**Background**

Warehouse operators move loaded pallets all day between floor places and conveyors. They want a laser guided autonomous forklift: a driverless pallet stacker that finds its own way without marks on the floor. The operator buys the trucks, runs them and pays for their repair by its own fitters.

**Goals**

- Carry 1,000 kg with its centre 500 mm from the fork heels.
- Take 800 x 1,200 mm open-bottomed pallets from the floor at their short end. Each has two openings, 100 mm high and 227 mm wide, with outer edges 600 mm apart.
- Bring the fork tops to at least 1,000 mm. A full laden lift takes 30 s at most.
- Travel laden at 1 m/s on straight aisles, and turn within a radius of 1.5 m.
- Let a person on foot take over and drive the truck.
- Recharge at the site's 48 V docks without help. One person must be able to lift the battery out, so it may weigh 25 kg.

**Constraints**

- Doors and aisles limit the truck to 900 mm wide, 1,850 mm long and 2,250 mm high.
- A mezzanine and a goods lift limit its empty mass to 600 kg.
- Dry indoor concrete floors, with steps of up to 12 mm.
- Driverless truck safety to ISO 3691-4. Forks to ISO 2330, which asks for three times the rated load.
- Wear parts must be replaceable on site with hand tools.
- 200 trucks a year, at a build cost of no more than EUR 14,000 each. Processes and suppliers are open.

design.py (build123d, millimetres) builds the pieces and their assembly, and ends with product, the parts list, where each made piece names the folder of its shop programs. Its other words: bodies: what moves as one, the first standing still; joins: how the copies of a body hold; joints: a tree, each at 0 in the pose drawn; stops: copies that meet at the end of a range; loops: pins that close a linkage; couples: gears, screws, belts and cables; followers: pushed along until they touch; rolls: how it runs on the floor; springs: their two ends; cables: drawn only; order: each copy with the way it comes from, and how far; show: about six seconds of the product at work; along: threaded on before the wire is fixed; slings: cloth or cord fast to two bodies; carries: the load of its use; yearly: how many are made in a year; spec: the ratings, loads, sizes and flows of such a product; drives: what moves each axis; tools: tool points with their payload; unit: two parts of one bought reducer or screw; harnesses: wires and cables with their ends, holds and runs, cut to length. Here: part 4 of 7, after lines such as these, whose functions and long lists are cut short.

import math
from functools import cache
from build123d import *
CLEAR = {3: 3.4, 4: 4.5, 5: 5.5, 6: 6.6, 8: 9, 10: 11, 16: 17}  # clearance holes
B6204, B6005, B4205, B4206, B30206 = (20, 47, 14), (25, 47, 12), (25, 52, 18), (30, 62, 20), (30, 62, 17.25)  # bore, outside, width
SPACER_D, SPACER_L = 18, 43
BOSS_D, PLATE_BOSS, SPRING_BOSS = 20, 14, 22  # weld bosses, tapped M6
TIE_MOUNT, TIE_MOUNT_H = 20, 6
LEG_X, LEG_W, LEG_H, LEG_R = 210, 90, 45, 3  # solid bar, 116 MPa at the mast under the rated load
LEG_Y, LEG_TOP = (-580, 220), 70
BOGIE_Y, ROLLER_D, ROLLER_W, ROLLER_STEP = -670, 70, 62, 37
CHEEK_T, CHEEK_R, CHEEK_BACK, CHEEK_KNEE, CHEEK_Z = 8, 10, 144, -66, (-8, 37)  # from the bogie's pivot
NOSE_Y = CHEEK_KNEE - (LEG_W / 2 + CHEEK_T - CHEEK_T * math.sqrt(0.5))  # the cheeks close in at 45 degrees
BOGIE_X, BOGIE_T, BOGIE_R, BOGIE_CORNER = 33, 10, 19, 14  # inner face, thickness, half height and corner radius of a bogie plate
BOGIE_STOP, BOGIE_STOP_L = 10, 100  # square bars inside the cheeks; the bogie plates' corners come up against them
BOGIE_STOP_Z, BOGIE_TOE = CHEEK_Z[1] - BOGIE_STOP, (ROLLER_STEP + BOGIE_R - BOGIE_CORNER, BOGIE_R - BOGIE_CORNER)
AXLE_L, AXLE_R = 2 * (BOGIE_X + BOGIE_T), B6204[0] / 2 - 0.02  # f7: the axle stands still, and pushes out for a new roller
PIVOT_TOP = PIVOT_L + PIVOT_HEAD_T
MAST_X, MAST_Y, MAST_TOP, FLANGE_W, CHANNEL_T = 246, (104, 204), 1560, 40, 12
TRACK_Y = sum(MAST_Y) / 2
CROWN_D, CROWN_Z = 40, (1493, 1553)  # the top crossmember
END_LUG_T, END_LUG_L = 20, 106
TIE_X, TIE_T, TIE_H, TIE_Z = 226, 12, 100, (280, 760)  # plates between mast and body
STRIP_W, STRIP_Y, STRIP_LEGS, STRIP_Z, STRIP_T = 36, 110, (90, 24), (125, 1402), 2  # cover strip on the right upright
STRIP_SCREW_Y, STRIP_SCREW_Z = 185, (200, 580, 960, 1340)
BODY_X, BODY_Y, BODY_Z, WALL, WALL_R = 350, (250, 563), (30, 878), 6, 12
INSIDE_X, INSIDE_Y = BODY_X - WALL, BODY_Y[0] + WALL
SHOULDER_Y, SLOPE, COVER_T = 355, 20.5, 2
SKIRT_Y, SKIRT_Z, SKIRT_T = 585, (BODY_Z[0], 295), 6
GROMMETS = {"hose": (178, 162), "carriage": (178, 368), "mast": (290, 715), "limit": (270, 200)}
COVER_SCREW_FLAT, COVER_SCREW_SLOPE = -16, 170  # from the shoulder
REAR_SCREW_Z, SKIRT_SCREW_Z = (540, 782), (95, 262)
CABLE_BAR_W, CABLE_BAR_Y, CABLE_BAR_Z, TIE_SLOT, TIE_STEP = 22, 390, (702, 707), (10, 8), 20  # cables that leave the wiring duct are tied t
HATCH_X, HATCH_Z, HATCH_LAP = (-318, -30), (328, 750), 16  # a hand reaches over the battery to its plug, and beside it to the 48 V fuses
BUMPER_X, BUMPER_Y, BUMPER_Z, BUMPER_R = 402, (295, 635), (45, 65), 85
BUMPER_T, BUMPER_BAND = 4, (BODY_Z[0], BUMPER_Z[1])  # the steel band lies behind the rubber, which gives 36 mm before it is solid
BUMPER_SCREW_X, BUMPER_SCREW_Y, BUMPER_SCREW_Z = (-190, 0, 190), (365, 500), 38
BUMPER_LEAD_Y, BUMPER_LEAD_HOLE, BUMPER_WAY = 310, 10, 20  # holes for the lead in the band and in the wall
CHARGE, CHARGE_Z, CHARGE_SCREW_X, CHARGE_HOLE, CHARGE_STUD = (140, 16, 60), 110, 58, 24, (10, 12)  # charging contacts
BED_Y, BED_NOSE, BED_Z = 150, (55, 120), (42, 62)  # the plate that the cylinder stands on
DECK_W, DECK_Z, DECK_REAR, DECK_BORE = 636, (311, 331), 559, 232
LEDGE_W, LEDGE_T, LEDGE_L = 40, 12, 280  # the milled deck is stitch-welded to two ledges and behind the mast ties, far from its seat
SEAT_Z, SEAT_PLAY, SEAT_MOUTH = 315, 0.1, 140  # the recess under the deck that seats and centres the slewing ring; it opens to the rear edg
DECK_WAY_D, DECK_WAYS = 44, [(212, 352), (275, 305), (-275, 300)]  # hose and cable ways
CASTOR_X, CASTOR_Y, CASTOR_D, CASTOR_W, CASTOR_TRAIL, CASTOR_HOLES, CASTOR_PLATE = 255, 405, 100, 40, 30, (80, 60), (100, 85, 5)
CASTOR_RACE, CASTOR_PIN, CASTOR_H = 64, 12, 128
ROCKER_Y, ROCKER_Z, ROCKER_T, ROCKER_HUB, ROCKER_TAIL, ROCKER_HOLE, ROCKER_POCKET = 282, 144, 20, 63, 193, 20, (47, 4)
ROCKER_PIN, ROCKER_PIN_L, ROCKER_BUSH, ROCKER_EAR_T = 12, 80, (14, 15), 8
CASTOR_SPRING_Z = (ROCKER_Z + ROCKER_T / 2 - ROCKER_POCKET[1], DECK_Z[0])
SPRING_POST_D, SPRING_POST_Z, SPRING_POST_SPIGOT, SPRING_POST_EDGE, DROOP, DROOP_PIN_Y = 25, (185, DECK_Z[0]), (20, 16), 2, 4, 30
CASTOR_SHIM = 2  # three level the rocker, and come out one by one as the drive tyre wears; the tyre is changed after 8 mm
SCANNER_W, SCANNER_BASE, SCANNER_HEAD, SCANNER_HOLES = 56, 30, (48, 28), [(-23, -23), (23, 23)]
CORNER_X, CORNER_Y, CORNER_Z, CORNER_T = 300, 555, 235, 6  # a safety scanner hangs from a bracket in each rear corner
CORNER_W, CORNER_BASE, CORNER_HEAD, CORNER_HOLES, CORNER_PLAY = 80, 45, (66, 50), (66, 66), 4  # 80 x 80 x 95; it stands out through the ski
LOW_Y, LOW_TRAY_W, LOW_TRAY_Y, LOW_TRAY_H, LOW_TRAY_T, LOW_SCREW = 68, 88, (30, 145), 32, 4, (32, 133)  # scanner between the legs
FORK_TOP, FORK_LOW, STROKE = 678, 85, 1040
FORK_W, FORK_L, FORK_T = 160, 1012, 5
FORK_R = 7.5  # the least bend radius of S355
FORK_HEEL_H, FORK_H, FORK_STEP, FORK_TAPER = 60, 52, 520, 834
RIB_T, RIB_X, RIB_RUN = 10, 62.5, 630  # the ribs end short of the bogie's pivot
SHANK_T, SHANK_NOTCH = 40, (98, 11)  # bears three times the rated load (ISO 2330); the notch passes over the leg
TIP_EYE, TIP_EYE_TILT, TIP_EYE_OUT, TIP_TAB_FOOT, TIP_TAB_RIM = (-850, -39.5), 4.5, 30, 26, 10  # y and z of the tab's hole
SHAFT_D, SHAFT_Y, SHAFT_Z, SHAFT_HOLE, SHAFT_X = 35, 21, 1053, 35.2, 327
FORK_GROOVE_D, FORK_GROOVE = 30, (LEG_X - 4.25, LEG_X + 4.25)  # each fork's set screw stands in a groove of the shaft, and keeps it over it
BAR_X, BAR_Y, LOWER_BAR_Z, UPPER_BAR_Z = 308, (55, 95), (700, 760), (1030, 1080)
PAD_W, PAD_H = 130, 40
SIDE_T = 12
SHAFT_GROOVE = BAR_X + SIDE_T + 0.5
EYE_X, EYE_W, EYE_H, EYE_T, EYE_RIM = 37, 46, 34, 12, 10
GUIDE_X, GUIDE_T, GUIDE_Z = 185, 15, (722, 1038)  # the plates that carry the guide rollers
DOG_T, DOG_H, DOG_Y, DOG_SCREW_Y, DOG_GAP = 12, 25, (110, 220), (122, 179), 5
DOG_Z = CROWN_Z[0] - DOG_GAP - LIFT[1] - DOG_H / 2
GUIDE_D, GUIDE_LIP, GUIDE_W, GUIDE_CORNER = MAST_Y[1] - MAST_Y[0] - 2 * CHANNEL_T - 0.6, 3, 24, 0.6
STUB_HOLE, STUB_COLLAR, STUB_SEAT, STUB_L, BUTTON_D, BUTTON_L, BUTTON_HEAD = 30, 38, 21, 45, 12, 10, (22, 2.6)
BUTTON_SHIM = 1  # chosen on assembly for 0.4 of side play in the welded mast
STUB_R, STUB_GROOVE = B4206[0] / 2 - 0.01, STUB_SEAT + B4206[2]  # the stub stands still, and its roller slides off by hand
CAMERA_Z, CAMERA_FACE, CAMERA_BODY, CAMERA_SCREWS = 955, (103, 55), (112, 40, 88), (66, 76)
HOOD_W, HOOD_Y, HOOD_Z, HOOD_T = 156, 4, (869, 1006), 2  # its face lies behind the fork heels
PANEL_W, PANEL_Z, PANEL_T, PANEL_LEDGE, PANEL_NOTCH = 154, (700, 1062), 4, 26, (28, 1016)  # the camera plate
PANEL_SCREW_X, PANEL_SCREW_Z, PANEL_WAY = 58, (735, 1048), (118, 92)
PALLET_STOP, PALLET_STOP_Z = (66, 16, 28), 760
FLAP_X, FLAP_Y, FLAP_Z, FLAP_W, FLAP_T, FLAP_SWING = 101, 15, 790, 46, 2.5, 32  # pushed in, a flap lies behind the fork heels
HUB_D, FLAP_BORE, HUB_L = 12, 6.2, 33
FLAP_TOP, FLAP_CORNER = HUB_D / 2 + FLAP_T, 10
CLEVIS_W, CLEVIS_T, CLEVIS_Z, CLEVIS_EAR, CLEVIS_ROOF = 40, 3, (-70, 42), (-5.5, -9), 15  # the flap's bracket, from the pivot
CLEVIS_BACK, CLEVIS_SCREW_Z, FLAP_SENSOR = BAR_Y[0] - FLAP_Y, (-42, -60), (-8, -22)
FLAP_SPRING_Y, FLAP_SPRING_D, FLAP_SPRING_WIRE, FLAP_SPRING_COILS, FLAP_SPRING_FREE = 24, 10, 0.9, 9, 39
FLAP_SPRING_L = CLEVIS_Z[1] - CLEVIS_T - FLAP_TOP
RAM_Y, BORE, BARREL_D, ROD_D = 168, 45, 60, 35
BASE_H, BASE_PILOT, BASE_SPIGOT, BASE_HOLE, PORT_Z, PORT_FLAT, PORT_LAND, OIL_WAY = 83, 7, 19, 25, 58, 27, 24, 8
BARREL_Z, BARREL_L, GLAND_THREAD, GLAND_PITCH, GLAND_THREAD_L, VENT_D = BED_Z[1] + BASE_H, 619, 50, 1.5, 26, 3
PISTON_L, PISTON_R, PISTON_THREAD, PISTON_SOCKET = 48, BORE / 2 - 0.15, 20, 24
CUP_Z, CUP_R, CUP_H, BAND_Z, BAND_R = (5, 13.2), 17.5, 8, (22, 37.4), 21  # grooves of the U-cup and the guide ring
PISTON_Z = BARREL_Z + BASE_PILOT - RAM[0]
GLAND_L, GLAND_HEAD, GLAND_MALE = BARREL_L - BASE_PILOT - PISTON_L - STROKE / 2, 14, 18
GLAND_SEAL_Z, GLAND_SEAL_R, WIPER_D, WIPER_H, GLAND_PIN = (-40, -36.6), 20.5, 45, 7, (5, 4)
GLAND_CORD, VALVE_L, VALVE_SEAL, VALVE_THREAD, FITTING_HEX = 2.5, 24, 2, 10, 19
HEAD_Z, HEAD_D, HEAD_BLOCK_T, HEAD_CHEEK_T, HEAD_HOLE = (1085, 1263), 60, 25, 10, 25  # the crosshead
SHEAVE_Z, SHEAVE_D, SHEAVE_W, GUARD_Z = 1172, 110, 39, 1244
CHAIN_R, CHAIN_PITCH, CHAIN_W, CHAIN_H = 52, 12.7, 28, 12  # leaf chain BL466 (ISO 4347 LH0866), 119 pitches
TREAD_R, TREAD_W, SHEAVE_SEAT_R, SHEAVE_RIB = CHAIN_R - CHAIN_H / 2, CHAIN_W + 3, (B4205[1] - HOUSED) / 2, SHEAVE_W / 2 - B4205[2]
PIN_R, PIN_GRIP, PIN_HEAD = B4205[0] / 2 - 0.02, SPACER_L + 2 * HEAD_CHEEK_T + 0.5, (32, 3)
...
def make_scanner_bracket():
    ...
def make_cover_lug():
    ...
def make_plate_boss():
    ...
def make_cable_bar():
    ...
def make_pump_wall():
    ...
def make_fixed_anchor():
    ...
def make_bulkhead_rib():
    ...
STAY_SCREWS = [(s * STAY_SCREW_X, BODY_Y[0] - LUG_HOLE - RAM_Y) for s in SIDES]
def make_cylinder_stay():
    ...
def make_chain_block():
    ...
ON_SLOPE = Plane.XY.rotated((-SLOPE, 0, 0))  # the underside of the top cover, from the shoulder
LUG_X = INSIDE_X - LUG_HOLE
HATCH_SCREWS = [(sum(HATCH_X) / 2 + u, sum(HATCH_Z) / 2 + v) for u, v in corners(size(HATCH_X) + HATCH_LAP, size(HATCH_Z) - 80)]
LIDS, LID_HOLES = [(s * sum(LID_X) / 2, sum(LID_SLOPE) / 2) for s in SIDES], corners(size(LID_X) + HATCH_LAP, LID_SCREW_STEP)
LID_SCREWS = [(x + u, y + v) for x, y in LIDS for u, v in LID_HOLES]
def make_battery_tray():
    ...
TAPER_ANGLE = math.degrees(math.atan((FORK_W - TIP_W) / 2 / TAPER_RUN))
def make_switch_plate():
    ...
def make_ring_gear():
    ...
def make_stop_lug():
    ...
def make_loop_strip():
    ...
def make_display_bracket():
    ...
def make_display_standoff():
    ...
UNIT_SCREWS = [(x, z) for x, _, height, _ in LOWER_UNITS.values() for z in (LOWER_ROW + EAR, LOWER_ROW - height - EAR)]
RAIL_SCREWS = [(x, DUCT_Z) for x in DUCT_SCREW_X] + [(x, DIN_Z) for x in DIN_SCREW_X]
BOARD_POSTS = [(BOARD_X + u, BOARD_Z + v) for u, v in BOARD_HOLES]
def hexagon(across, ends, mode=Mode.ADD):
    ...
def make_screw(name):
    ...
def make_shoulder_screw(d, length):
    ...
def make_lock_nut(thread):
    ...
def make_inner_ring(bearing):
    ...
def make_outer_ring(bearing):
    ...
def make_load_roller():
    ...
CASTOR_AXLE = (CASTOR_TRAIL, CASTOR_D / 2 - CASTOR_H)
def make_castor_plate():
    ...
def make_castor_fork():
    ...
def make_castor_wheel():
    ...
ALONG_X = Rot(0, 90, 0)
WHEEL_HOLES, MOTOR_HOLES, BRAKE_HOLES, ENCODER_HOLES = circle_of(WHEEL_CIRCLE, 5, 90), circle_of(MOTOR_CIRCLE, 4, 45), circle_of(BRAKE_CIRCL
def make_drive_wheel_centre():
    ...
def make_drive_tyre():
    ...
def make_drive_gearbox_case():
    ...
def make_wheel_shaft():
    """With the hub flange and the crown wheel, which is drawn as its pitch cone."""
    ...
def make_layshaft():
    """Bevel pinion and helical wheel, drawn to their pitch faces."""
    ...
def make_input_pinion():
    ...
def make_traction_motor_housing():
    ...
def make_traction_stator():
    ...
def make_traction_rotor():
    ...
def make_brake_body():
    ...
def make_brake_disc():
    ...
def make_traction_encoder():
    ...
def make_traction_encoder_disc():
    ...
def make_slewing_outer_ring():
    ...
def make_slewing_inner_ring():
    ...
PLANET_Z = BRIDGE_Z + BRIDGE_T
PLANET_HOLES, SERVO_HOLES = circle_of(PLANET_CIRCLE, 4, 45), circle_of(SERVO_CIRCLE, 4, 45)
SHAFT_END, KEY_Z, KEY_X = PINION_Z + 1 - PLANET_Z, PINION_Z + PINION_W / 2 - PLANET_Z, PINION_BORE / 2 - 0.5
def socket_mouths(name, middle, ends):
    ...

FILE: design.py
def make_plate_unit(name):
    x, width, height, depth = LOWER_UNITS[name]
    with BuildPart() as part:
        block(span(width), (0, 3), (-height - 2 * EAR, 2 * EAR))
        slab(oblong(span(width), (-height, 0), 3), "y", (3, depth))
        holes(CLEAR[4], [(0, EAR), (0, -height - EAR)], "y", (0, 3))
        socket_mouths(name, x, (-1, 0))
        if name.endswith("drive") or name == "Speaker":  # fins, or the grille
            slots(height - 24, 4, [(u, -height / 2) for u in range(10 - width // 2, width // 2 - 5, 10)], "y", (depth - 6, depth))
        else:
            slab(oblong(span(width - 14), (12 - height, -22), 3), "y", (depth, depth + 4))
    return part.part


def make_rail_unit(name):
    x, width, depth = UPPER_UNITS[name]
    rail = DIN_Z - UPPER_ROW
    with BuildPart() as part:
        slab(oblong((2, depth), (0, MODULE_H), 3), "x", span(width))
        block(span(width), (0, 7.5), span(33.8, rail), CUT)  # the foot clips behind the rail's lips
        block(span(width), (6.4, 7.5), span(35.1, rail), CUT)
        socket_mouths(name, x, (0, 1))
        slots(MODULE_H - 30, 3, [(u, MODULE_H / 2) for u in range(9 - width // 2, width // 2 - 5, 10)], "y", (depth - 3, depth))
    return part.part


def make_din_rail():
    with BuildPart() as part:
        slab([(0, -13.5), (0, 13.5), (6.5, 13.5), (6.5, 17.5), (7.5, 17.5), (7.5, 12.5), (1, 12.5), (1, -12.5), (7.5, -12.5), (7.5, -17.5), (6.5, -17.5), (6.5, -13.5)], "x", DIN_X)
        holes(CLEAR[4], [(x, 0) for x in DIN_SCREW_X], "y", (0, 1))
    return part.part


def make_wiring_duct():
    with BuildSketch() as gaps:
        with Locations(*[(x, 8) for x in range(DUCT_X[0] + DUCT_STEP // 2, DUCT_X[1], DUCT_STEP)]):
            Rectangle(DUCT_SLOT, DUCT_D, align=(Align.CENTER, Align.MIN))
    with BuildPart() as part:
        block(DUCT_X, (0, DUCT_D), span(DUCT_W))
        block(DUCT_X, (2, DUCT_D), span(DUCT_W - 4), CUT)
        push(gaps.sketch, "z", span(DUCT_W), CUT)
        holes(CLEAR[4], [(x, 0) for x in DUCT_SCREW_X], "y", (0, 2))
    return part.part


def make_board_standoff():
    with BuildPart() as part:
        hexagon(5.5, (0, BOARD_LIFT))
        disc(3, (-PLATE_T, 0))
        disc(3, (BOARD_LIFT - 7, BOARD_LIFT), mode=CUT)
    return part.part


# ---- Where the copies stand; of a pair, the left one (-x) comes first
def frame(at, x_way, z_way):
    return Plane(origin=at, x_dir=x_way, z_dir=z_way).location


def across(x, y, z):
    """Two places at +-x whose z points outward."""
    return [facing((s * x, y, z), X * s) for s in SIDES]


def upward(place, points, z, way=Z):
    return [place * facing((*p, z), way) for p in points]


BOGIES = [Pos(s * LEG_X, BOGIE_Y, ROLLER_D / 2) for s in SIDES]
ROLLERS = [bogie * Pos(0, s * ROLLER_STEP, 0) for bogie in BOGIES for s in SIDES]
CASTORS = [Pos(s * CASTOR_X, CASTOR_Y, CASTOR_H) for s in SIDES]
ROCKERS = [Pos(s * CASTOR_X, ROCKER_Y, ROCKER_Z) for s in SIDES]
ROCKER_NUTS = [place for y, z in ROCKER_PINS for place in across(CASTOR_X + ROCKER_PIN_L / 2, ROCKER_Y + y, ROCKER_Z + z)]
TAILS = [(s * CASTOR_X, ROCKER_Y + ROCKER_TAIL) for s in SIDES]
SCANNERS = [frame((s * CORNER_X, CORNER_Y, CORNER_Z), -Y, -Z) for s in SIDES] + [Pos(0, LOW_Y, BED_Z[0])]
FORKS = [Pos(s * LEG_X, 0, FORK_TOP) for s in SIDES]
TIP_EYES = [fork * Pos(0, *TIP_EYE) * Rot(-TIP_EYE_TILT, 0, 0) for fork in FORKS]
PORTS = [frame((PORT_FLAT, RAM_Y, BED_Z[1] + PORT_Z), Z, X), frame((PACK_X + PACK_PORT[0], PACK_WALL_Y, PACK_Z + PACK_PORT[1]), -Z, -Y)]
STUBS = [place for z in GUIDE_Z for place in across(GUIDE_X, TRACK_Y, z)]
FLAPS = [Pos(s * FLAP_X, FLAP_Y, FLAP_Z) for s in SIDES]
LIMITS = [Pos(LIMIT_X, LIMIT_Y, LIMIT_Z[0]) * Rot(90, 0, 0), Pos(LIMIT_X, LIMIT_Y, LIMIT_Z[1])]
ANCHORS = [Pos(0, RAM_Y + CHAIN_R, FIXED_ANCHOR_Z), Pos(0, RAM_Y - CHAIN_R, MOVING_ANCHOR_Z) * Rot(0, 0, 180)]
TRACK_ENDS = [Pos(TRACK_X, TRACK_REAR + TRACK_H / 2 + TRACK_FOOT, TRACK_FIXED_Z) * Rot(0, 0, 180), Pos(TRACK_X, BAR_Y[1], TRACK_MOVING_Z)]
AXIS, WHEEL, SHEAVE_AT, GLAND_AT = Pos(0, DRIVE_Y, 0), Pos(0, DRIVE_Y, WHEEL_D / 2), Pos(0, RAM_Y, SHEAVE_Z), Pos(0, RAM_Y, BARREL_Z + BARREL_L)
STEERING_AT = AXIS * Rot(0, 0, PINION_ANGLE) * Pos(CENTRES, 0, 0)
PINION_AT = STEERING_AT * Rot(0, 0, 180 / PINION_TEETH)
SHOULDER = Pos(0, SHOULDER_Y, BODY_Z[1])
SLOPE_AT = SHOULDER * ON_SLOPE.location
MUSHROOM_AT = Pos(MUSHROOM_X, MUSHROOM_Y, BODY_Z[1])
BUTTONS = [SLOPE_AT * Pos(x, BUTTON_SLOPE, COVER_T) for x in BUTTON_X]
DISPLAY_AT, POST_AT = frame((DISPLAY_X, DISPLAY_Y, DISPLAY_Z), X, Y), Pos(0, POST_Y, 0)
TILLER_AT, HINGE_AT = Pos(0, TILLER_Y, TILLER_Z), Pos(0, TILLER_Y, HINGE_Z)
GAS_LOW, GAS_HIGH = Vector(GAS_X, TILLER_Y + GAS_FOOT[0], HINGE_Z + GAS_FOOT[1]), Vector(GAS_X, TILLER_Y, HINGE_Z + GAS_TOP)
TOP_LUGS = [place * frame((s * LUG_X, v, 0), X * -s, Z) for place, v in ((SHOULDER, COVER_SCREW_FLAT), (SLOPE_AT, COVER_SCREW_SLOPE)) for s in SIDES]
REAR_LUGS = [frame((s * LUG_X, BODY_Y[1] - COVER_T, z), X * -s, Y) for z in REAR_SCREW_Z for s in SIDES]
SKIRT_LUGS = [frame((s * LUG_X, SKIRT_Y - SKIRT_T, z), X * -s, Y) for z in SKIRT_SCREW_Z for s in SIDES]
BEAM_LUGS = [frame((s * LUG_X, TILLER_Y + t * BEAM_SCREW_Y, TILLER_Z - BEAM_T), X * -s, Z) for t in SIDES for s in SIDES]
STAY_LUGS = [frame((x, RAM_Y + y, STAY_Z), -Y, Z) for x, y in STAY_SCREWS]
TIE_MOUNTS = {  # what it sticks to, where, the way it faces, the way the cable runs
    "post": ("Top crossmember-1", (110, MAST_Y[1] + CROWN_D, 1520), Y, X),
    "crown": ("Top crossmember-1", (175, MAST_Y[1] + CROWN_D, 1520), Y, X),
    **{f"strip {k}": ("Cover strip-1", (MAST_X + STRIP_T, 176, z), X, Z) for k, z in enumerate((1370, 1150, 790), 1)},
    "carriage": ("Lower bar-1", (50, BAR_Y[1], 745), Y, Z),
    "flap": ("Lower bar-1", (-35, 84, LOWER_BAR_Z[1]), Z, X),
    "camera": ("Camera plate-1", (45, BAR_Y[0], 840), Y, Z),
    "chain": ("Body shell-1", (178, BODY_Y[0], 270), -Y, Z),
    "bed": ("Cylinder bed-1", (120, 170, BED_Z[1]), Z, Y),
    "upright": ("Body shell-1", (225, BODY_Y[0], 110), -Y, X),
    "right foot": ("Body shell-1", (INSIDE_X, 305, 240), -X, Z),
    "right riser": ("Body shell-1", (318, INSIDE_Y, 450), Y, Z),
    "right head": ("Body shell-1", (318, INSIDE_Y, 640), Y, Z),
    "chain riser": ("Body shell-1", (275, INSIDE_Y, 520), Y, Z),
    "left riser": ("Body shell-1", (-318, INSIDE_Y, 450), Y, Z),
    "left head": ("Body shell-1", (-318, INSIDE_Y, 640), Y, Z),
    "left wall": ("Body shell-1", (-INSIDE_X, 410, CORNER_Z - CORNER_BASE / 2), X, Y),
    "right wall": ("Body shell-1", (INSIDE_X, 410, CORNER_Z - CORNER_BASE / 2), -X, Y),
    "steering": ("Steering motor housing-1", tuple((STEERING_AT * Pos(0, SERVO_W / 2, PLANET_Z + PLANET_L + SERVO_L / 2)).position), Plane(STEERING_AT).y_dir, Z),
    "charge": ("Deck-1", (-160, 470, DECK_Z[0]), -Z, Y),
    **{f"blade {k}": (f"Fork blade-{k}", (s * (LEG_X - FORK_W / 2 + FORK_T), -700, FORK_TOP + TIP_EYE[1]), X * s, Y) for k, s in enumerate(SIDES, 1)},
    **{f"shank {k}": (f"Fork shank-{k}", (s * (LEG_X - FORK_W / 2 + TIE_MOUNT / 2), SHANK_T, 754), Y, Z) for k, s in enumerate(SIDES, 1)},
}

AT = {
    # chassis and mast
    "Body shell": [Pos(0, BODY_Y[0], 0)],
    "Leg": [Pos(s * LEG_X, LEG_Y[0], LEG_TOP - LEG_H / 2) for s in SIDES],
    "Left nose cheek": BOGIES,
    "Right nose cheek": BOGIES,
    "Nose bar": [bogie * Pos(0, NOSE_Y, CHEEK_Z[0]) * Rot(0, 0, 45) for bogie in BOGIES],
    "Bogie stop": [bogie * Pos(s * (LEG_W - BOGIE_STOP) / 2, 0, BOGIE_STOP_Z) for bogie in BOGIES for s in SIDES],
    "Cylinder bed": [Pos(0, RAM_Y, BED_Z[1])],
    "Left upright": [Pos(-MAST_X, TRACK_Y, LEG_TOP) * Rot(0, 0, -90)],
    "Right upright": [Pos(MAST_X, TRACK_Y, LEG_TOP) * Rot(0, 0, 90)],
    "Top crossmember": [Pos(0, MAST_Y[1] + CROWN_D / 2, sum(CROWN_Z) / 2)],
    "Crossmember lug": [Pos(s * (MAST_X + END_LUG_T / 2), MAST_Y[1] + CROWN_D, sum(CROWN_Z) / 2) for s in SIDES],
    "Mast tie": [Pos(s * TIE_X, MAST_Y[1], z) for s in SIDES for z in TIE_Z],
    "Deck ledge": [Pos(s * (INSIDE_X - LEDGE_W / 2), DECK_REAR, DECK_Z[0]) for s in SIDES],
    "Deck": [AXIS * Pos(0, 0, DECK_Z[0])],
    "Rocker ear": [rocker * Pos(s * (ROCKER_PIN_L - ROCKER_EAR_T) / 2, 0, 0) for rocker in ROCKERS for s in SIDES],
    "Spring post": [Pos(*p, SPRING_POST_Z[0]) for p in TAILS],
    "Scanner bracket": [frame((s * CORNER_X, CORNER_Y, CORNER_Z), X * s, Z) for s in SIDES],
    "Cover lug": TOP_LUGS + REAR_LUGS + SKIRT_LUGS + BEAM_LUGS + STAY_LUGS,
    "Plate boss": [facing((x, INSIDE_Y, z), Y) for x, z in PLATE_SCREWS],
    "Cable bar": [Pos(0, CABLE_BAR_Y, CABLE_BAR_Z[0])],
    "Pump wall": [Pos(PACK_X, PACK_WALL_Y, PACK_Z)],
    "Battery tray": [Pos(sum(BATTERY_X) / 2, BATTERY_Y[0], DECK_Z[1])],
    "Fixed anchor": ANCHORS[:1],
    "Bulkhead rib": [Pos(0, INSIDE_Y, BULKHEAD_RIB_Z[0])],
    "Cylinder stay": [Pos(0, RAM_Y, STAY_Z)],
    "Chain block": [Pos(TRACK_ENDS[0].position)],
    "Switch plate": LIMITS,
    "Display standoff": [Pos(MAST_X - FLANGE_W / 2, MAST_Y[1] + STANDOFF_W / 2, STANDOFF_Z[0])],
    "Display bracket": [Pos(DISPLAY_X, DISPLAY_Y, DISPLAY_Z)],
    # running gear
    "Bogie plate": [bogie * Pos(s * (BOGIE_X + BOGIE_T / 2), 0, 0) for bogie in BOGIES for s in SIDES],
    "Roller axle": [roller * facing((-AXLE_L / 2, 0, 0), X) for roller in ROLLERS],
    "Load roller": [roller * ALONG_X for roller in ROLLERS],
    "Load bearing inner ring": [roller * p for roller in ROLLERS for p in across(ROLLER_W / 2 - B6204[2], 0, 0)],
    "Load bearing outer ring": [roller * p for roller in ROLLERS for p in across(ROLLER_W / 2 - B6204[2], 0, 0)],
    "Axle shim": [roller * p for roller in ROLLERS for p in across(ROLLER_W / 2, 0, 0)],
    "Pivot bush": [bogie * p for bogie in BOGIES for p in across(AXLE_L / 2, 0, 0)] + [HINGE_AT * p for p in across(ARM_W / 2 + KNUCKLE_T, 0, 0)],
    "Castor rocker": ROCKERS,
    "Rocker bush": [rocker * p for rocker in ROCKERS for p in across(ROCKER_HUB / 2 - ROCKER_BUSH[1], 0, 0)],
    "Rocker pin": [place * Rot(180, 0, 0) for place in ROCKER_NUTS],
    "Rocker nut": ROCKER_NUTS,
    "Castor spring": [Pos(*p, CASTOR_SPRING_Z[0]) for p in TAILS],
    "Castor shim": [castor * Pos(0, 0, z) for castor in CASTORS for z in range(0, ROCKER_Z - ROCKER_T // 2 - CASTOR_H, CASTOR_SHIM)],
    "Castor plate": CASTORS,
    "Castor fork": CASTORS,
    "Castor wheel": [castor * Pos(0, *CASTOR_AXLE) * ALONG_X for castor in CASTORS],
    # drive and steering
    "Drive tyre": [WHEEL],
    "Drive wheel centre": [WHEEL],
    "Drive gearbox case": [WHEEL],
    "Wheel shaft": [WHEEL],
    "Hub taper bearing": [WHEEL * facing((WHEEL_BEARING_X[0], 0, 0), X)],
    "Crown taper bearing": [WHEEL * facing((WHEEL_BEARING_X[1], 0, 0), X)],
    "Wheel shaft seal": [WHEEL * facing((SEAL_X, 0, 0), X)],
    "Layshaft": [WHEEL * Pos(LAYSHAFT_X, 0, 0)],
    "Input pinion": [WHEEL],
    "Traction motor housing": [AXIS * Pos(0, 0, SLEW_Z)],
    "Traction stator": [AXIS * Pos(0, 0, SLEW_Z)],
    "Traction rotor": [AXIS * Pos(0, 0, SLEW_Z)],
    "Brake body": [AXIS * Pos(0, 0, MOTOR_TOP)],
    "Brake disc": [AXIS * Pos(0, 0, MOTOR_TOP)],
    "Traction encoder": [AXIS * Pos(0, 0, MOTOR_TOP + BRAKE_L)],
    "Traction encoder disc": [AXIS * Pos(0, 0, MOTOR_TOP + BRAKE_L)],
    "Loop strip": [AXIS * Pos(0, LOOP_PAD, LOOP_Z[0])],
    "Slewing outer ring": [AXIS * Pos(0, 0, SLEW_Z)],
    "Slewing inner ring": [AXIS * Pos(0, 0, SLEW_Z)],
    "Ring gear": [AXIS * Pos(0, 0, SEAT_Z)],
    "Stop lug": [AXIS * Rot(0, 0, PINION_ANGLE + 180) * Pos(0, 0, RING_TOP)],
    "Spacer": upward(AXIS, STOP_POSTS, DECK_Z[1]) + [facing((-SPACER_L / 2, RAM_Y, GUARD_Z), X)],
    "Stop buffer": upward(AXIS, STOP_POSTS, BRIDGE_Z - BUFFER_L - 1),
    "Sensor tab": [AXIS * Pos(*p, BRIDGE_Z) * Rot(0, 0, PINION_ANGLE + 180 + s * (STOP_ANGLE - PROBE_TURN)) for s, p in zip(SIDES, STOP_POSTS)],
    "Bridge post": upward(AXIS, MOTOR_POSTS, DECK_Z[1]),
    "Bridge nut": upward(AXIS, MOTOR_POSTS, DECK_Z[0], -Z) + upward(AXIS, MOTOR_POSTS, PLANET_Z),
    "Steering bridge": [STEERING_AT * Pos(0, 0, BRIDGE_Z)],
    "Steering gearbox case": [STEERING_AT * Pos(0, 0, PLANET_Z)],
    "Steering gearbox output": [PINION_AT * Pos(0, 0, PLANET_Z)],
    "Steering gearbox sun": [STEERING_AT * Pos(0, 0, PLANET_Z)],
    "Steering motor housing": [STEERING_AT * Pos(0, 0, PLANET_Z + PLANET_L)],
    "Steering stator": [STEERING_AT * Pos(0, 0, PLANET_Z + PLANET_L)],
    "Steering rotor": [STEERING_AT * Pos(0, 0, PLANET_Z + PLANET_L)],
    "Pinion": [PINION_AT * Pos(0, 0, PINION_Z)],
    "Pinion key": [PINION_AT * Pos(KEY_X, 0, PLANET_Z + KEY_Z)],
    "Pinion washer": [PINION_AT * Pos(0, 0, PINION_Z - 2)],
    # forks and carriage
    "Fork blade": FORKS,
    "Fork shank": FORKS,
    "Fork nose": [fork * Pos(0, -FORK_L, 0) for fork in FORKS],
    "Fork rib": [fork * Pos(s * RIB_X, 0, 0) for fork in FORKS for s in SIDES],
    "Fork splice": [fork * Pos(s * (FORK_W / 2 - FORK_T), -FORK_TAPER - FORK_R * math.tan(math.radians(TAPER_ANGLE / 2)), 0) * Rot(0, 0, 90 - s * (90 + TAPER_ANGLE / 2)) for fork in FORKS for s in SIDES],
    "Tip tab": TIP_EYES,
    "Tip sensor": [eye * facing((0, -TIP_EYE_OUT, 0), Y) for eye in TIP_EYES],
    "Fork sleeve": [Pos(s * LEG_X, SHAFT_Y, SHAFT_Z) for s in SIDES],
    "Heel pad": [Pos(s * LEG_X, (SHANK_T + BAR_Y[0]) / 2, LOWER_BAR_Z[0] + PAD_H / 2) for s in SIDES],
    "Lower bar": [Pos(0, sum(BAR_Y) / 2, sum(LOWER_BAR_Z) / 2)],
    "Upper bar": [Pos(0, sum(BAR_Y) / 2, sum(UPPER_BAR_Z) / 2)],
    "Side plate": [Pos(s * (BAR_X + SIDE_T / 2), SHAFT_Y, SHAFT_Z) for s in SIDES],
    "Centre lug": [Pos(0, SHAFT_Y, SHAFT_Z)],
    "Carriage eye": [Pos(EYE_X, sum(BAR_Y) / 2, UPPER_BAR_Z[1])],
    "Cross shaft": [facing((0, SHAFT_Y, SHAFT_Z), X)],
    "Shaft circlip": across(SHAFT_GROOVE, SHAFT_Y, SHAFT_Z),
    "Roller plate": [Pos(s * (GUIDE_X + GUIDE_T / 2), BAR_Y[1], GUIDE_Z[0]) for s in SIDES],
    "Roller stub": STUBS,
    "Stop dog": [Pos(s * (GUIDE_X - DOG_T / 2), DOG_Y[0], DOG_Z) for s in SIDES],
    "Guide roller": [stub * Pos(0, 0, STUB_SEAT - GUIDE_LIP) for stub in STUBS],
    "Guide bearing inner ring": [stub * Pos(0, 0, STUB_SEAT) for stub in STUBS],
    "Guide bearing outer ring": [stub * Pos(0, 0, STUB_SEAT) for stub in STUBS],
    "Stub circlip": [stub * Pos(0, 0, STUB_GROOVE) for stub in STUBS],
    "Button shim": [stub * Pos(0, 0, STUB_L) for stub in STUBS],
    "Thrust button": [stub * Pos(0, 0, STUB_L + BUTTON_SHIM) for stub in STUBS],
    "Carriage anchor": ANCHORS[1:],
    "Wire arm": [Pos(DRAW_X, DRAW_Y, DRAW_ARM_Z)],
    "Camera plate": [Pos(0, BAR_Y[0], CAMERA_Z)],
    "Camera housing": [frame((0, HOOD_Y, sum(HOOD_Z) / 2), X, Y)],
    "Pallet stop": [Pos(0, BAR_Y[0] - PANEL_T - PALLET_STOP[1] / 2, PALLET_STOP_Z + PALLET_STOP[2] / 2)],
    "Pallet camera": [Pos(0, HOOD_Y + HOOD_T, CAMERA_Z)],
    "Camera window": [Pos(0, HOOD_Y + HOOD_T, CAMERA_Z)],
    "Flap bracket": FLAPS,
    "Pallet flap": FLAPS,
    "Flap hub": [flap * facing((-HUB_L / 2, 0, 0), X) for flap in FLAPS],
    "Flap ear": [flap * Pos(s * (CLEVIS_W - CLEVIS_T) / 2, 0, 0) for flap in FLAPS for s in SIDES],
    "Flap pin": across(FLAP_X - CLEVIS_W / 2, FLAP_Y, FLAP_Z),
    "Flap nut": [place * Rot(180, 0, 0) for place in across(FLAP_X - CLEVIS_W / 2, FLAP_Y, FLAP_Z)],
    "Flap spring": [flap * Pos(0, FLAP_SPRING_Y, FLAP_TOP) for flap in FLAPS],
    # lift
    "Cylinder base": [Pos(0, RAM_Y, BED_Z[1])],
    "Base washer": [facing((0, RAM_Y, BED_Z[0]), -Z)],
    "Cylinder barrel": [Pos(0, RAM_Y, BARREL_Z)],
    "Cylinder gland": [GLAND_AT],

    "Gland O-ring": [GLAND_AT * Pos(0, 0, sum(GLAND_SEAL_Z) / 2)],
    "Rod wiper": [GLAND_AT * Pos(0, 0, GLAND_HEAD - WIPER_H)],
    "Piston": [Pos(0, RAM_Y, PISTON_Z)],
    "Piston seal": [Pos(0, RAM_Y, PISTON_Z + CUP_Z[1] - CUP_H)],
    "Piston guide ring": [Pos(0, RAM_Y, PISTON_Z + BAND_Z[0] + 0.2)],
    "Piston rod": [Pos(0, RAM_Y, PISTON_Z + PISTON_L)],
    "Valve seal": PORTS,
    "Burst valve": [PORTS[0] * Pos(0, 0, VALVE_SEAL)],
    "Port adapter": [PORTS[1] * Pos(0, 0, VALVE_SEAL)],
    "Hose end": [PORTS[0] * Pos(0, 0, VALVE_SEAL + VALVE_L)],
    "Hose elbow": [PORTS[1] * Pos(0, 0, VALVE_SEAL + VALVE_L)],
    "Crosshead block": [Pos(0, RAM_Y, HEAD_Z[0])],
    "Crosshead cheek": [SHEAVE_AT * Pos(s * (SPACER_L + HEAD_CHEEK_T) / 2, 0, 0) for s in SIDES],
    "Sheave": [SHEAVE_AT * ALONG_X],
    "Sheave bearing inner ring": [SHEAVE_AT * p for p in across(SHEAVE_RIB, 0, 0)],
    "Sheave bearing outer ring": [SHEAVE_AT * p for p in across(SHEAVE_RIB, 0, 0)],
    "Sheave shim": [SHEAVE_AT * p for p in across(SHEAVE_W / 2, 0, 0)],
    "Sheave pin": [SHEAVE_AT * facing((-SPACER_L / 2 - HEAD_CHEEK_T, 0, 0), X)],
    "Pin circlip": [SHEAVE_AT * facing((PIN_GRIP - SPACER_L / 2 - HEAD_CHEEK_T, 0, 0), X), TILLER_AT * facing((0, 0, 0), -Z)],
    "Guard nut": [facing((SPACER_L / 2 + HEAD_CHEEK_T, RAM_Y, GUARD_Z), X)],
    "Lift chain fixed end": ANCHORS[:1],
    "Lift chain carriage end": ANCHORS[1:],
    "Anchor nut": [anchor * frame((0, 0, -ANCHOR_T - THIN_NUT_H), X, -Z) for anchor in ANCHORS],
    "Anchor lock nut": ANCHORS + [anchor * frame((0, 0, -ANCHOR_T), X, -Z) for anchor in ANCHORS],
    "Split pin": [anchor * frame((8, 0, SPLIT_PIN_Z), Y, X) for anchor in ANCHORS],
    "Energy chain": [Pos(TRACK_X, TRACK_FRONT + TRACK_R, TRACK_CREST)],
    "Energy chain fixed end": TRACK_ENDS[:1],
    "Energy chain moving end": TRACK_ENDS[1:],
    "Power pack": [Pos(PACK_X, PACK_Y, PACK_Z)],
    "Oil tank": [Pos(PACK_X, PACK_Y, PACK_Z)],
    "Height encoder": [Pos(DRAW_X, BODY_Y[0], DRAW_Z)],
    "Limit switch": LIMITS,
    "Limit lever": [Pos(LIMIT_X, LIMIT_Y, z) * Rot(s * LIMIT_SET, 0, 0) for s, z in zip(SIDES, LIMIT_Z)],
    # post, display and sensors
    "Post foot": [POST_AT * Pos(0, 0, POST_Z)],
    "Lidar post": [POST_AT * Pos(0, 0, POST_Z)],
    "Platform": [POST_AT * Pos(0, 0, POST_TOP)],
    "Levelling ear": [POST_AT * Pos(s * ((MOUNT_W + LEVEL_EAR[2]) / 2 + EAR_GAP), 0, POST_TOP + PLATFORM_T) for s in SIDES],
    "Lidar mount": [frame((0, POST_Y, MOUNT_Z[1]), X, -Z)],
    "Navigation lidar": [POST_AT * Pos(0, 0, MOUNT_Z[1])],
    "Lidar window": [POST_AT * Pos(0, 0, MOUNT_Z[1] + LIDAR_BODY)],
    "Warning lamp": [POST_AT * Pos(0, 0, POST_TOP)],
    "Lamp lens": [POST_AT * Pos(0, 0, POST_TOP)],
    "Ear washer": [p for y, z in LAMP_SCREW for p in across(LAMP_W / 2, POST_Y + y, POST_TOP + z)] + [p for s in SIDES for p in across(MOUNT_W / 2, POST_Y + s * LEVEL_SCREW_Y, LEVEL_SCREW_Z)],
    "Display box": [DISPLAY_AT],
    "Touch panel": [DISPLAY_AT],
    "Panel screen": [DISPLAY_AT],
    "Aerial": [Pos(DISPLAY_X + s * AERIAL_X, DISPLAY_Y + DISPLAY[1] / 2, DISPLAY_Z + DISPLAY[2] / 2) for s in SIDES],
    "Cover strip": [Pos(MAST_X, STRIP_Y, STRIP_Z[0])],
    "Scanner tray": SCANNERS[2:],
    "Obstacle scanner": SCANNERS[2:],
    "Scanner window": [SCANNERS[2] * Pos(0, 0, SCANNER_BASE)],
    "Safety scanner": SCANNERS[:2],
    "Safety scanner window": [scanner * Pos(0, 0, CORNER_BASE) for scanner in SCANNERS[:2]],
    # tiller
    "Tiller beam": [TILLER_AT],
    "Tiller housing": [TILLER_AT],
    "Wave washer": [TILLER_AT * Pos(0, 0, WAVE_Z)],
    "Friction ring": [TILLER_AT * Pos(0, 0, WAVE_Z + WAVE_HIGH)],
    "Tiller bearing inner ring": [TILLER_AT * Pos(0, 0, z) for z in (0, UPPER_BEARING_Z)],
    "Tiller bearing outer ring": [TILLER_AT * Pos(0, 0, z) for z in (0, UPPER_BEARING_Z)],
    "Tiller spindle": [TILLER_AT],
    "Swivel stop pin": [TILLER_AT * Rot(0, 0, 90 + s * SWIVEL_STOP) * facing((SWIVEL_PIN_R, 0, SWIVEL_PIN_Z), X) for s in SIDES],
    "Tiller encoder": [TILLER_AT * Pos(0, 0, -BEAM_T)],
    "Tiller encoder hub": [TILLER_AT * Pos(0, 0, SPINDLE_TAIL)],
    "Yoke base": [Pos(0, TILLER_Y, YOKE_Z)],
    "Yoke stop": [Pos(0, TILLER_Y + YOKE_STOP_R, YOKE_Z)],
    "Yoke ear": [HINGE_AT * Pos(s * (EAR_X + YOKE_T / 2), 0, 0) for s in SIDES],
    "Tiller knuckle": [HINGE_AT * Pos(s * (ARM_W + KNUCKLE_T) / 2, 0, 0) for s in SIDES],
    "Tiller arm": [HINGE_AT * Pos(0, 0, ARM_Z[0])],
    "Tilt cam": [HINGE_AT * Pos(TILT_X, 0, 0)],
    "Tilt tab": [HINGE_AT * Pos(TILT_X, 0, ARM_Z[0])],
    "Spring boss": [HINGE_AT * facing((ARM_W / 2, 0, GAS_TOP), X)],
    "Tiller head": [HINGE_AT * Pos(0, 0, ARM_Z[1])],
    "Belly button": [HINGE_AT * Pos(0, 0, ARM_Z[1])],
    "Gas spring tube": [frame(GAS_HIGH, X, GAS_LOW - GAS_HIGH)],
    "Gas spring rod": [frame(GAS_LOW, X, GAS_HIGH - GAS_LOW)],
    "Eye pin": [HINGE_AT * facing((EAR_X + YOKE_T, *GAS_FOOT), X), HINGE_AT * facing((ARM_W / 2 + SPRING_BOSS, 0, GAS_TOP), X)],
    # covers and supply
    "Top cover": [SHOULDER],
    "Service lid": [SLOPE_AT * Pos(*p, COVER_T) for p in LIDS],
    "Rear cover": [Pos(0, BODY_Y[1], 0)],
    "Battery hatch": [Pos(sum(HATCH_X) / 2, BODY_Y[1], sum(HATCH_Z) / 2)],
    "Rear skirt": [Pos(0, SKIRT_Y, 0)],
    "Bumper plate": [Pos(0, SKIRT_Y, 0)],
    "Bumper edge": [Pos(0, BUMPER_Y[0], BUMPER_Z[0])],
    "Charging block": [Pos(0, SKIRT_Y, CHARGE_Z)],
    "Charge contactor": [frame((*CHARGE_RELAY, DECK_Z[0]), -Y, X)],
    "Plus contact": [Pos(0, SKIRT_Y + CHARGE[1], CHARGE_Z + CHARGE[2] / 4)],
    "Minus contact": [Pos(0, SKIRT_Y + CHARGE[1], CHARGE_Z - CHARGE[2] / 4)],
    "Battery": [Pos(sum(BATTERY_X) / 2, BATTERY_Y[0], DECK_Z[1] + TRAY_T)],
    "Battery rail": [Pos(RAIL_W / 2 - INSIDE_X, RAIL_Y[0], RAIL_Z)],
    "Battery latch": [Pos(sum(BATTERY_X) / 2, BATTERY_Y[1], DECK_Z[1])],
    "Stop switch": [MUSHROOM_AT],
    "Stop plunger": [MUSHROOM_AT],
    "Emergency stop button": [MUSHROOM_AT * Pos(0, 0, KNOB_Z)],
    "Key switch": BUTTONS[:1],
    "Reset button": BUTTONS[1:],
    "Panel nut": [button * facing((0, 0, -COVER_T), -Z) for button in BUTTONS],
    "Grommet": [facing((x, BODY_Y[0], z), Y) for x, z in GROMMETS.values()],
    "Slot grommet": [POST_AT * Pos(0, -POST_W / 2, POST_SLOT_Z)],
    "Deck cable bush": [Pos(x, y, DECK_Z[1]) for x, y in DECK_WAYS],
    "Post cable bush": [POST_AT * facing((0, 0, CROWN_Z[1]), -Z)],
    "Bumper cable bush": [facing((INSIDE_X, BUMPER_LEAD_Y, sum(BUMPER_Z) / 2), -X)],
    "Clinch nut": [facing((x, BODY_Y[1] - COVER_T, z), -Y) for x, z in HATCH_SCREWS] + [facing((s * (MOUNT_W / 2 - MOUNT_T), POST_Y + t * LEVEL_SCREW_Y, LEVEL_SCREW_Z), X * -s) for s in SIDES for t in SIDES]
                  + upward(SLOPE_AT, LID_SCREWS, 0, -Z),
    "Tie mount": [frame(at, along, out) for _, at, out, along in TIE_MOUNTS.values()],
    # electrical plate
    "Electrical plate": [Pos(0, PLATE_Y, DUCT_Z)],
    "Wiring duct": [Pos(0, PLATE_Y, DUCT_Z)],
    "DIN rail": [Pos(0, PLATE_Y, DIN_Z)],
    **{name: [Pos(unit[0], PLATE_Y, LOWER_ROW)] for name, unit in LOWER_UNITS.items()},
    **{name: [Pos(unit[0], PLATE_Y, UPPER_ROW)] for name, unit in UPPER_UNITS.items()},
    "Board standoff": [facing((x, PLATE_Y, z), Y) for x, z in BOARD_POSTS],
    "Interface board": [frame((BOARD_X, PLATE_Y + BOARD_LIFT, BOARD_Z), -X, Y)],
}
AT["Inductive switch"] = [flap * facing((0, *FLAP_SENSOR), Y) for flap in FLAPS]
AT["Flush switch"] = [tab * Pos(PROBE_REACH, 0, -1) for tab in AT["Sensor tab"]] + [HINGE_AT * Pos(TILT_X, 0, TILT_CAM_R + TILT_GAP)]
AT["Sensor nut"] = ([tab * Pos(PROBE_REACH, 0, PROBE_T) for tab in AT["Sensor tab"]] + [flap * facing((0, CLEVIS_BACK - CLEVIS_T, FLAP_SENSOR[1]), -Y) for flap in FLAPS]
                    + [tab * facing((0, 0, 0), -Y) for tab in AT["Tip tab"]] + [tab * frame((0, 0, -PROBE_T), Y, -Z) for tab in AT["Tilt tab"]])

SCREWS = {  # standard size and places; z points out of the head
    "Pivot screw, thread lock": ("ISO10642 M10x25", [bush * Pos(0, 0, PIVOT_TOP) for bush in AT["Pivot bush"]]),
    "Axle set screw, thread lock": ("ISO4026 M5x8", [plate * Pos(0, s * ROLLER_STEP, AXLE_R + 8) for plate in AT["Bogie plate"] for s in SIDES]),
    "Castor screw, thread lock": ("ISO4762 M8x25", [p for castor in CASTORS for p in upward(castor, corners(*CASTOR_HOLES), -CASTOR_PLATE[2], -Z)]),
    "Scanner screw": ("ISO4762 M4x35", upward(SCANNERS[2], SCANNER_HOLES, SCANNER_BASE)),
    "Safety scanner screw": ("ISO4762 M5x50", [p for scanner in SCANNERS[:2] for p in upward(scanner, corners(*CORNER_HOLES), CORNER_BASE)]),
    "Tray screw, thread lock": ("ISO7380 M6x12", upward(Pos(), [(s * LOW_SCREW[0], LOW_SCREW[1]) for s in SIDES], BED_Z[0] - LOW_TRAY_T, -Z)),
    "Wheel screw, thread lock": ("ISO4762 M10x25", [WHEEL * facing((WHEEL_WEB[0], *p), -X) for p in WHEEL_HOLES]),
    "Motor screw": ("ISO4762 M6x20", upward(AXIS, MOTOR_HOLES, SLEW_Z + MOTOR_FLANGE[1])),
    "Brake screw": ("ISO4762 M5x50", upward(AXIS, BRAKE_HOLES, MOTOR_TOP + BRAKE_L)),
    "Encoder screw": ("ISO4762 M3x8", upward(AXIS, ENCODER_HOLES, MOTOR_TOP + BRAKE_L + 3)),
    "Encoder set screw, thread lock": ("ISO4026 M3x4", [AXIS * facing((0, MOTOR_SHAFT / 2 + 4, MOTOR_TOP + BRAKE_L + ENCODER_SET_Z), Y)]),
    "Sun set screw, thread lock": ("ISO4026 M5x5", [STEERING_AT * facing((MOTOR_SHAFT / 2 + 5, 0, PLANET_Z + SUN_SET_Z), X)]),
    "Hub set screw, thread lock": ("ISO4026 M4x6", [TILLER_AT * facing((0, TAIL_R + 6, SPINDLE_TAIL + HUB_SET_Z), Y)]),
    "Loop screw, thread lock": ("ISO7380 M5x10", [AXIS * facing((0, LOOP_PAD + LOOP_T, z), Y) for z in LOOP_SCREW_Z]),
    "Deck screw": ("ISO4762 M10x35", upward(AXIS, SLEW_OUTER_HOLES, DECK_Z[1])),
    "Ring gear screw": ("ISO4762 M10x100", upward(AXIS, SLEW_INNER_HOLES[:3] + SLEW_INNER_HOLES[5:], RING_TOP)),
    "Lug screw": ("ISO4762 M10x110", upward(AXIS, SLEW_INNER_HOLES[3:5], RING_TOP + STOP_LUG_T)),
    "Stop post screw": ("ISO4762 M8x60", upward(AXIS, STOP_POSTS, BRIDGE_Z + PROBE_T)),
    "Gearbox screw": ("ISO4762 M5x20", upward(STEERING_AT, PLANET_HOLES, BRIDGE_Z, -Z)),
    "Servo screw": ("ISO4762 M4x16", upward(STEERING_AT, SERVO_HOLES, PLANET_Z + PLANET_L + 8)),
    "Pinion screw, thread lock": ("ISO4762 M6x16", upward(STEERING_AT, [(0, 0)], PINION_Z - 2, -Z)),
    "Sleeve set screw, thread lock": ("ISO4026 M8x10", [Pos(s * LEG_X, SHAFT_Y, SHAFT_Z + FORK_GROOVE_D / 2 + 10) for s in SIDES]),
    "Dog screw, thread lock": ("ISO4762 M8x25", [facing((s * (GUIDE_X - DOG_T), y, DOG_Z), X * -s) for s in SIDES for y in DOG_SCREW_Y]),
    "Crosshead set screw, thread lock": ("ISO4026 M8x16", [facing((0, RAM_Y - HEAD_HOLE / 2 + 0.05 - 16, HEAD_Z[0] + HEAD_BLOCK_T / 2), -Y)]),
    "Guard screw": ("ISO4762 M8x75", [facing((-SPACER_L / 2 - HEAD_CHEEK_T, RAM_Y, GUARD_Z), -X)]),
    "Base screw": ("ISO4762 M10x20", [facing((0, RAM_Y, BED_Z[0] - 3), -Z)]),
    "Stay screw, thread lock": ("ISO4762 M6x16", [lug * Pos(0, 0, STAY_T) for lug in STAY_LUGS]),
    "Camera plate screw, thread lock": ("ISO7380 M6x12", [facing((s * PANEL_SCREW_X, BAR_Y[0] - PANEL_T, z), -Y) for s in SIDES for z in PANEL_SCREW_Z]),
    "Camera screw": ("ISO7380 M4x8", [facing((u, HOOD_Y, CAMERA_Z + v), -Y) for u, v in corners(*CAMERA_SCREWS)]),
    "Flap bracket screw, thread lock": ("ISO7380 M5x10", [flap * facing((0, CLEVIS_BACK - CLEVIS_T, z), -Y) for flap in FLAPS for z in CLEVIS_SCREW_Z]),
    "Seat screw, thread lock": ("ISO4762 M4x6", [place * p for place in AT["Flap spring"] for p in (Pos(), facing((0, 0, FLAP_SPRING_L), -Z))]),
    "Chain end screw": ("ISO10642 M4x12", [end * facing((0, TRACK_FOOT, -z), Y) for end in TRACK_ENDS for z in TRACK_SCREWS]),
    "Height encoder screw, thread lock": ("ISO7380 M5x12", [facing((DRAW_X + s * DRAW_SCREW_X, BODY_Y[0] - 4, DRAW_Z), -Y) for s in SIDES]),
    "Limit switch screw": ("ISO4762 M4x30", [switch * facing((u, LIMIT_BODY[1] / 2, v), Y) for switch in LIMITS for u, v in LIMIT_HOLES]),
    "Strip screw": ("ISO7380 M5x10", [facing((MAST_X + STRIP_T, STRIP_SCREW_Y, z), X) for z in STRIP_SCREW_Z]),
    "Post screw, thread lock": ("ISO10642 M8x20", [Pos(x, MAST_Y[1] + CROWN_D / 2, POST_Z) for x in FOOT_SCREW_X]),
    "Lidar screw, thread lock": ("ISO7380 M4x8", upward(POST_AT, corners(*LIDAR_SCREWS), MOUNT_Z[1] - MOUNT_T, -Z)),
    "Levelling screw, thread lock": ("ISO7380 M4x10", [p for s in SIDES for p in across(MOUNT_W / 2 + EAR_GAP + LEVEL_EAR[2], POST_Y + s * LEVEL_SCREW_Y, LEVEL_SCREW_Z)]),
    "Lamp screw": ("ISO7380 M4x10", [p for y, z in LAMP_SCREW for p in across(PLATFORM_W / 2, POST_Y + y, POST_TOP + z)]),
    "Panel screw": ("ISO7380 M4x8", upward(DISPLAY_AT, corners(VESA, VESA)[:2], 0, -Z)),
    "Display screw": ("ISO4762 M4x16", upward(DISPLAY_AT, corners(VESA, VESA)[2:], -ARM_PLATE_T, -Z)),
    "Pack screw, thread lock": ("ISO4762 M10x20", [facing((PACK_X + u, PACK_WALL_Y + 8, PACK_Z + v), Y) for u, v in PACK_SCREWS]),
    "Beam screw": ("ISO4762 M6x16", [lug * Pos(0, 0, BEAM_T) for lug in BEAM_LUGS]),
    "Housing screw": ("ISO4762 M6x16", upward(TILLER_AT, circle_of(HOUSING_CIRCLE, 4, 45), HOUSING_FLANGE[1])),
    "Tiller encoder screw": ("ISO4762 M4x25", upward(TILLER_AT, circle_of(ANGLE_SENSOR_CIRCLE, 2), -BEAM_T - ANGLE_SENSOR[1], -Z)),
    "Yoke screw": ("ISO4762 M6x16", upward(TILLER_AT, YOKE_SCREWS, SPINDLE_TOP + YOKE_T)),
    "Head screw": ("ISO7380 M5x12", [HINGE_AT * facing((0, ARM_D / 2, z), Y) for z in HEAD_SCREW_Z]),
    "Top cover screw": ("ISO7380 M6x12", [lug * Pos(0, 0, COVER_T) for lug in TOP_LUGS]),
    "Rear cover screw": ("ISO7380 M6x16", [lug * Pos(0, 0, COVER_T) for lug in REAR_LUGS] + [lug * Pos(0, 0, SKIRT_T + COVER_T) for lug in SKIRT_LUGS[2:]]),
    "Skirt screw": ("ISO7380 M6x12", [lug * Pos(0, 0, SKIRT_T) for lug in SKIRT_LUGS[:2]]),
    "Hatch screw": ("ISO7380 M4x8", [facing((x, BODY_Y[1] + COVER_T, z), Y) for x, z in HATCH_SCREWS]),
    "Lid screw": ("ISO7380 M4x8", upward(SLOPE_AT, LID_SCREWS, 2 * COVER_T)),
    "Contactor screw, thread lock": ("ISO7380 M4x10", upward(Pos(), CHARGE_RELAY_SCREWS, DECK_Z[0] - 3, -Z)),
    "Bumper screw, thread lock": ("ISO7380 M6x12", [p for y in BUMPER_SCREW_Y for p in across(BODY_X + BUMPER_T, y, BUMPER_SCREW_Z)] + [facing((x, SKIRT_Y + BUMPER_T, BUMPER_SCREW_Z), Y) for x in BUMPER_SCREW_X]),
    "Charging block screw": ("ISO4762 M5x25", [facing((s * CHARGE_SCREW_X, SKIRT_Y + CHARGE[1], CHARGE_Z), Y) for s in SIDES]),
    "Rail screw": ("ISO4762 M5x16", [facing((-BODY_X, y, RAIL_Z), -X) for y in RAIL_SCREW_Y]),
    "Latch screw": ("ISO7380 M5x12", upward(AT["Battery latch"][0], [(s * LATCH_SCREW[0], LATCH_SCREW[1]) for s in SIDES], COVER_T)),
    "Stop switch screw": ("ISO7380 M5x10", upward(MUSHROOM_AT, [(s * MUSHROOM_SCREW_X, 0) for s in SIDES], COVER_T)),
    "Plate screw": ("ISO7380 M6x16", [facing((x, PLATE_Y, z), Y) for x, z in PLATE_SCREWS]),
    "Unit screw": ("ISO7380 M4x8", [facing((x, PLATE_Y + 3, z), Y) for x, z in UNIT_SCREWS] + [facing((x, PLATE_Y + (2 if z == DUCT_Z else 1), z), Y) for x, z in RAIL_SCREWS]),
    "Board screw": ("ISO4762 M3x8", [facing((x, PLATE_Y + BOARD_LIFT + BOARD_T, z), Y) for x, z in BOARD_POSTS]),
}
AT.update({name: places for name, (_, places) in SCREWS.items()})


def placed(name, piece=None):
    piece = make_screw(SCREWS[name][0]) if piece is None else piece
    return [place * piece for place in AT[name]]


if __name__ == "__main__":
    assembly = Compound(children=[
        *placed("Body shell", make_body_shell()),  # Body shell
        *placed("Leg", make_leg()),  # Leg
        *placed("Left nose cheek", make_left_nose_cheek()),  # Left nose cheek
        *placed("Right nose cheek", make_right_nose_cheek()),  # Right nose cheek
        *placed("Nose bar", make_nose_bar()),  # Nose bar
        *placed("Bogie stop", make_bogie_stop()),  # Bogie stop
        *placed("Cylinder bed", make_cylinder_bed()),  # Cylinder bed
        *placed("Left upright", make_left_upright()),  # Left upright
        *placed("Right upright", make_right_upright()),  # Right upright
        *placed("Top crossmember", make_top_crossmember()),  # Top crossmember
        *placed("Crossmember lug", make_crossmember_lug()),  # Crossmember lug
        *placed("Mast tie", make_mast_tie()),  # Mast tie
        *placed("Deck ledge", make_deck_ledge()),  # Deck ledge
        *placed("Deck", make_deck()),  # Deck
        *placed("Rocker ear", make_rocker_ear()),  # Rocker ear
        *placed("Spring post", make_spring_post()),  # Spring post
        *placed("Scanner bracket", make_scanner_bracket()),  # Scanner bracket
        *placed("Cover lug", make_cover_lug()),  # Cover lug
        *placed("Plate boss", make_plate_boss()),  # Plate boss
        *placed("Cable bar", make_cable_bar()),  # Cable bar
        *placed("Pump wall", make_pump_wall()),  # Pump wall
        *placed("Battery tray", make_battery_tray()),  # Battery tray
        *placed("Fixed anchor", make_fixed_anchor()),  # Fixed anchor
        *placed("Bulkhead rib", make_bulkhead_rib()),  # Bulkhead rib
        *placed("Cylinder stay", make_cylinder_stay()),  # Cylinder stay
        *placed("Chain block", make_chain_block()),  # Chain block
        *placed("Switch plate", make_switch_plate()),  # Switch plate
        *placed("Display standoff", make_display_standoff()),  # Display standoff
        *placed("Display bracket", make_display_bracket()),  # Display bracket
        *placed("Bogie plate", make_bogie_plate()),  # Bogie plate
        *placed("Roller axle", make_roller_axle()),  # Roller axle
        *placed("Load roller", make_load_roller()),  # Load roller
        *placed("Load bearing inner ring", make_inner_ring(B6204)),  # Load bearing inner ring
        *placed("Load bearing outer ring", make_outer_ring(B6204)),  # Load bearing outer ring
        *placed("Axle shim", sleeve(20.1, 28, 2)),  # Axle shim
        *placed("Pivot bush", make_pivot_bush()),  # Pivot bush
        *placed("Castor rocker", make_castor_rocker()),  # Castor rocker

        *placed("Rocker bush", sleeve(ROCKER_PIN + 0.02, ROCKER_BUSH[0] + 0.04, ROCKER_BUSH[1])),  # Rocker bush
        *placed("Rocker pin", make_shoulder_screw(ROCKER_PIN, ROCKER_PIN_L)),  # Rocker pin
        *placed("Rocker nut", make_lock_nut(10)),  # Rocker nut
        *placed("Castor spring", make_castor_spring()),  # Castor spring
        *placed("Castor shim", make_castor_shim()),  # Castor shim
        *placed("Castor plate", make_castor_plate()),  # Castor plate
        *placed("Castor fork", make_castor_fork()),  # Castor fork
        *placed("Castor wheel", make_castor_wheel()),  # Castor wheel
        *placed("Drive tyre", make_drive_tyre()),  # Drive tyre
        *placed("Drive wheel centre", make_drive_wheel_centre()),  # Drive wheel centre
        *placed("Drive gearbox case", make_drive_gearbox_case()),  # Drive gearbox case
        *placed("Wheel shaft", make_wheel_shaft()),  # Wheel shaft
        *placed("Hub taper bearing", sleeve(*B30206)),  # Hub taper bearing
        *placed("Crown taper bearing", sleeve(*B30206)),  # Crown taper bearing
        *placed("Wheel shaft seal", sleeve(*B30206[:2], 7)),  # Wheel shaft seal
        *placed("Layshaft", make_layshaft()),  # Layshaft
        *placed("Input pinion", make_input_pinion()),  # Input pinion
        *placed("Traction motor housing", make_traction_motor_housing()),  # Traction motor housing
        *placed("Traction stator", make_traction_stator()),  # Traction stator
        *placed("Traction rotor", make_traction_rotor()),  # Traction rotor
        *placed("Brake body", make_brake_body()),  # Brake body
        *placed("Brake disc", make_brake_disc()),  # Brake disc
        *placed("Traction encoder", make_traction_encoder()),  # Traction encoder
        *placed("Traction encoder disc", make_traction_encoder_disc()),  # Traction encoder disc
        *placed("Loop strip", make_loop_strip()),  # Loop strip
        *placed("Slewing outer ring", make_slewing_outer_ring()),  # Slewing outer ring
        *placed("Slewing inner ring", make_slewing_inner_ring()),  # Slewing inner ring
        *placed("Ring gear", make_ring_gear()),  # Ring gear
        *placed("Stop lug", make_stop_lug()),  # Stop lug
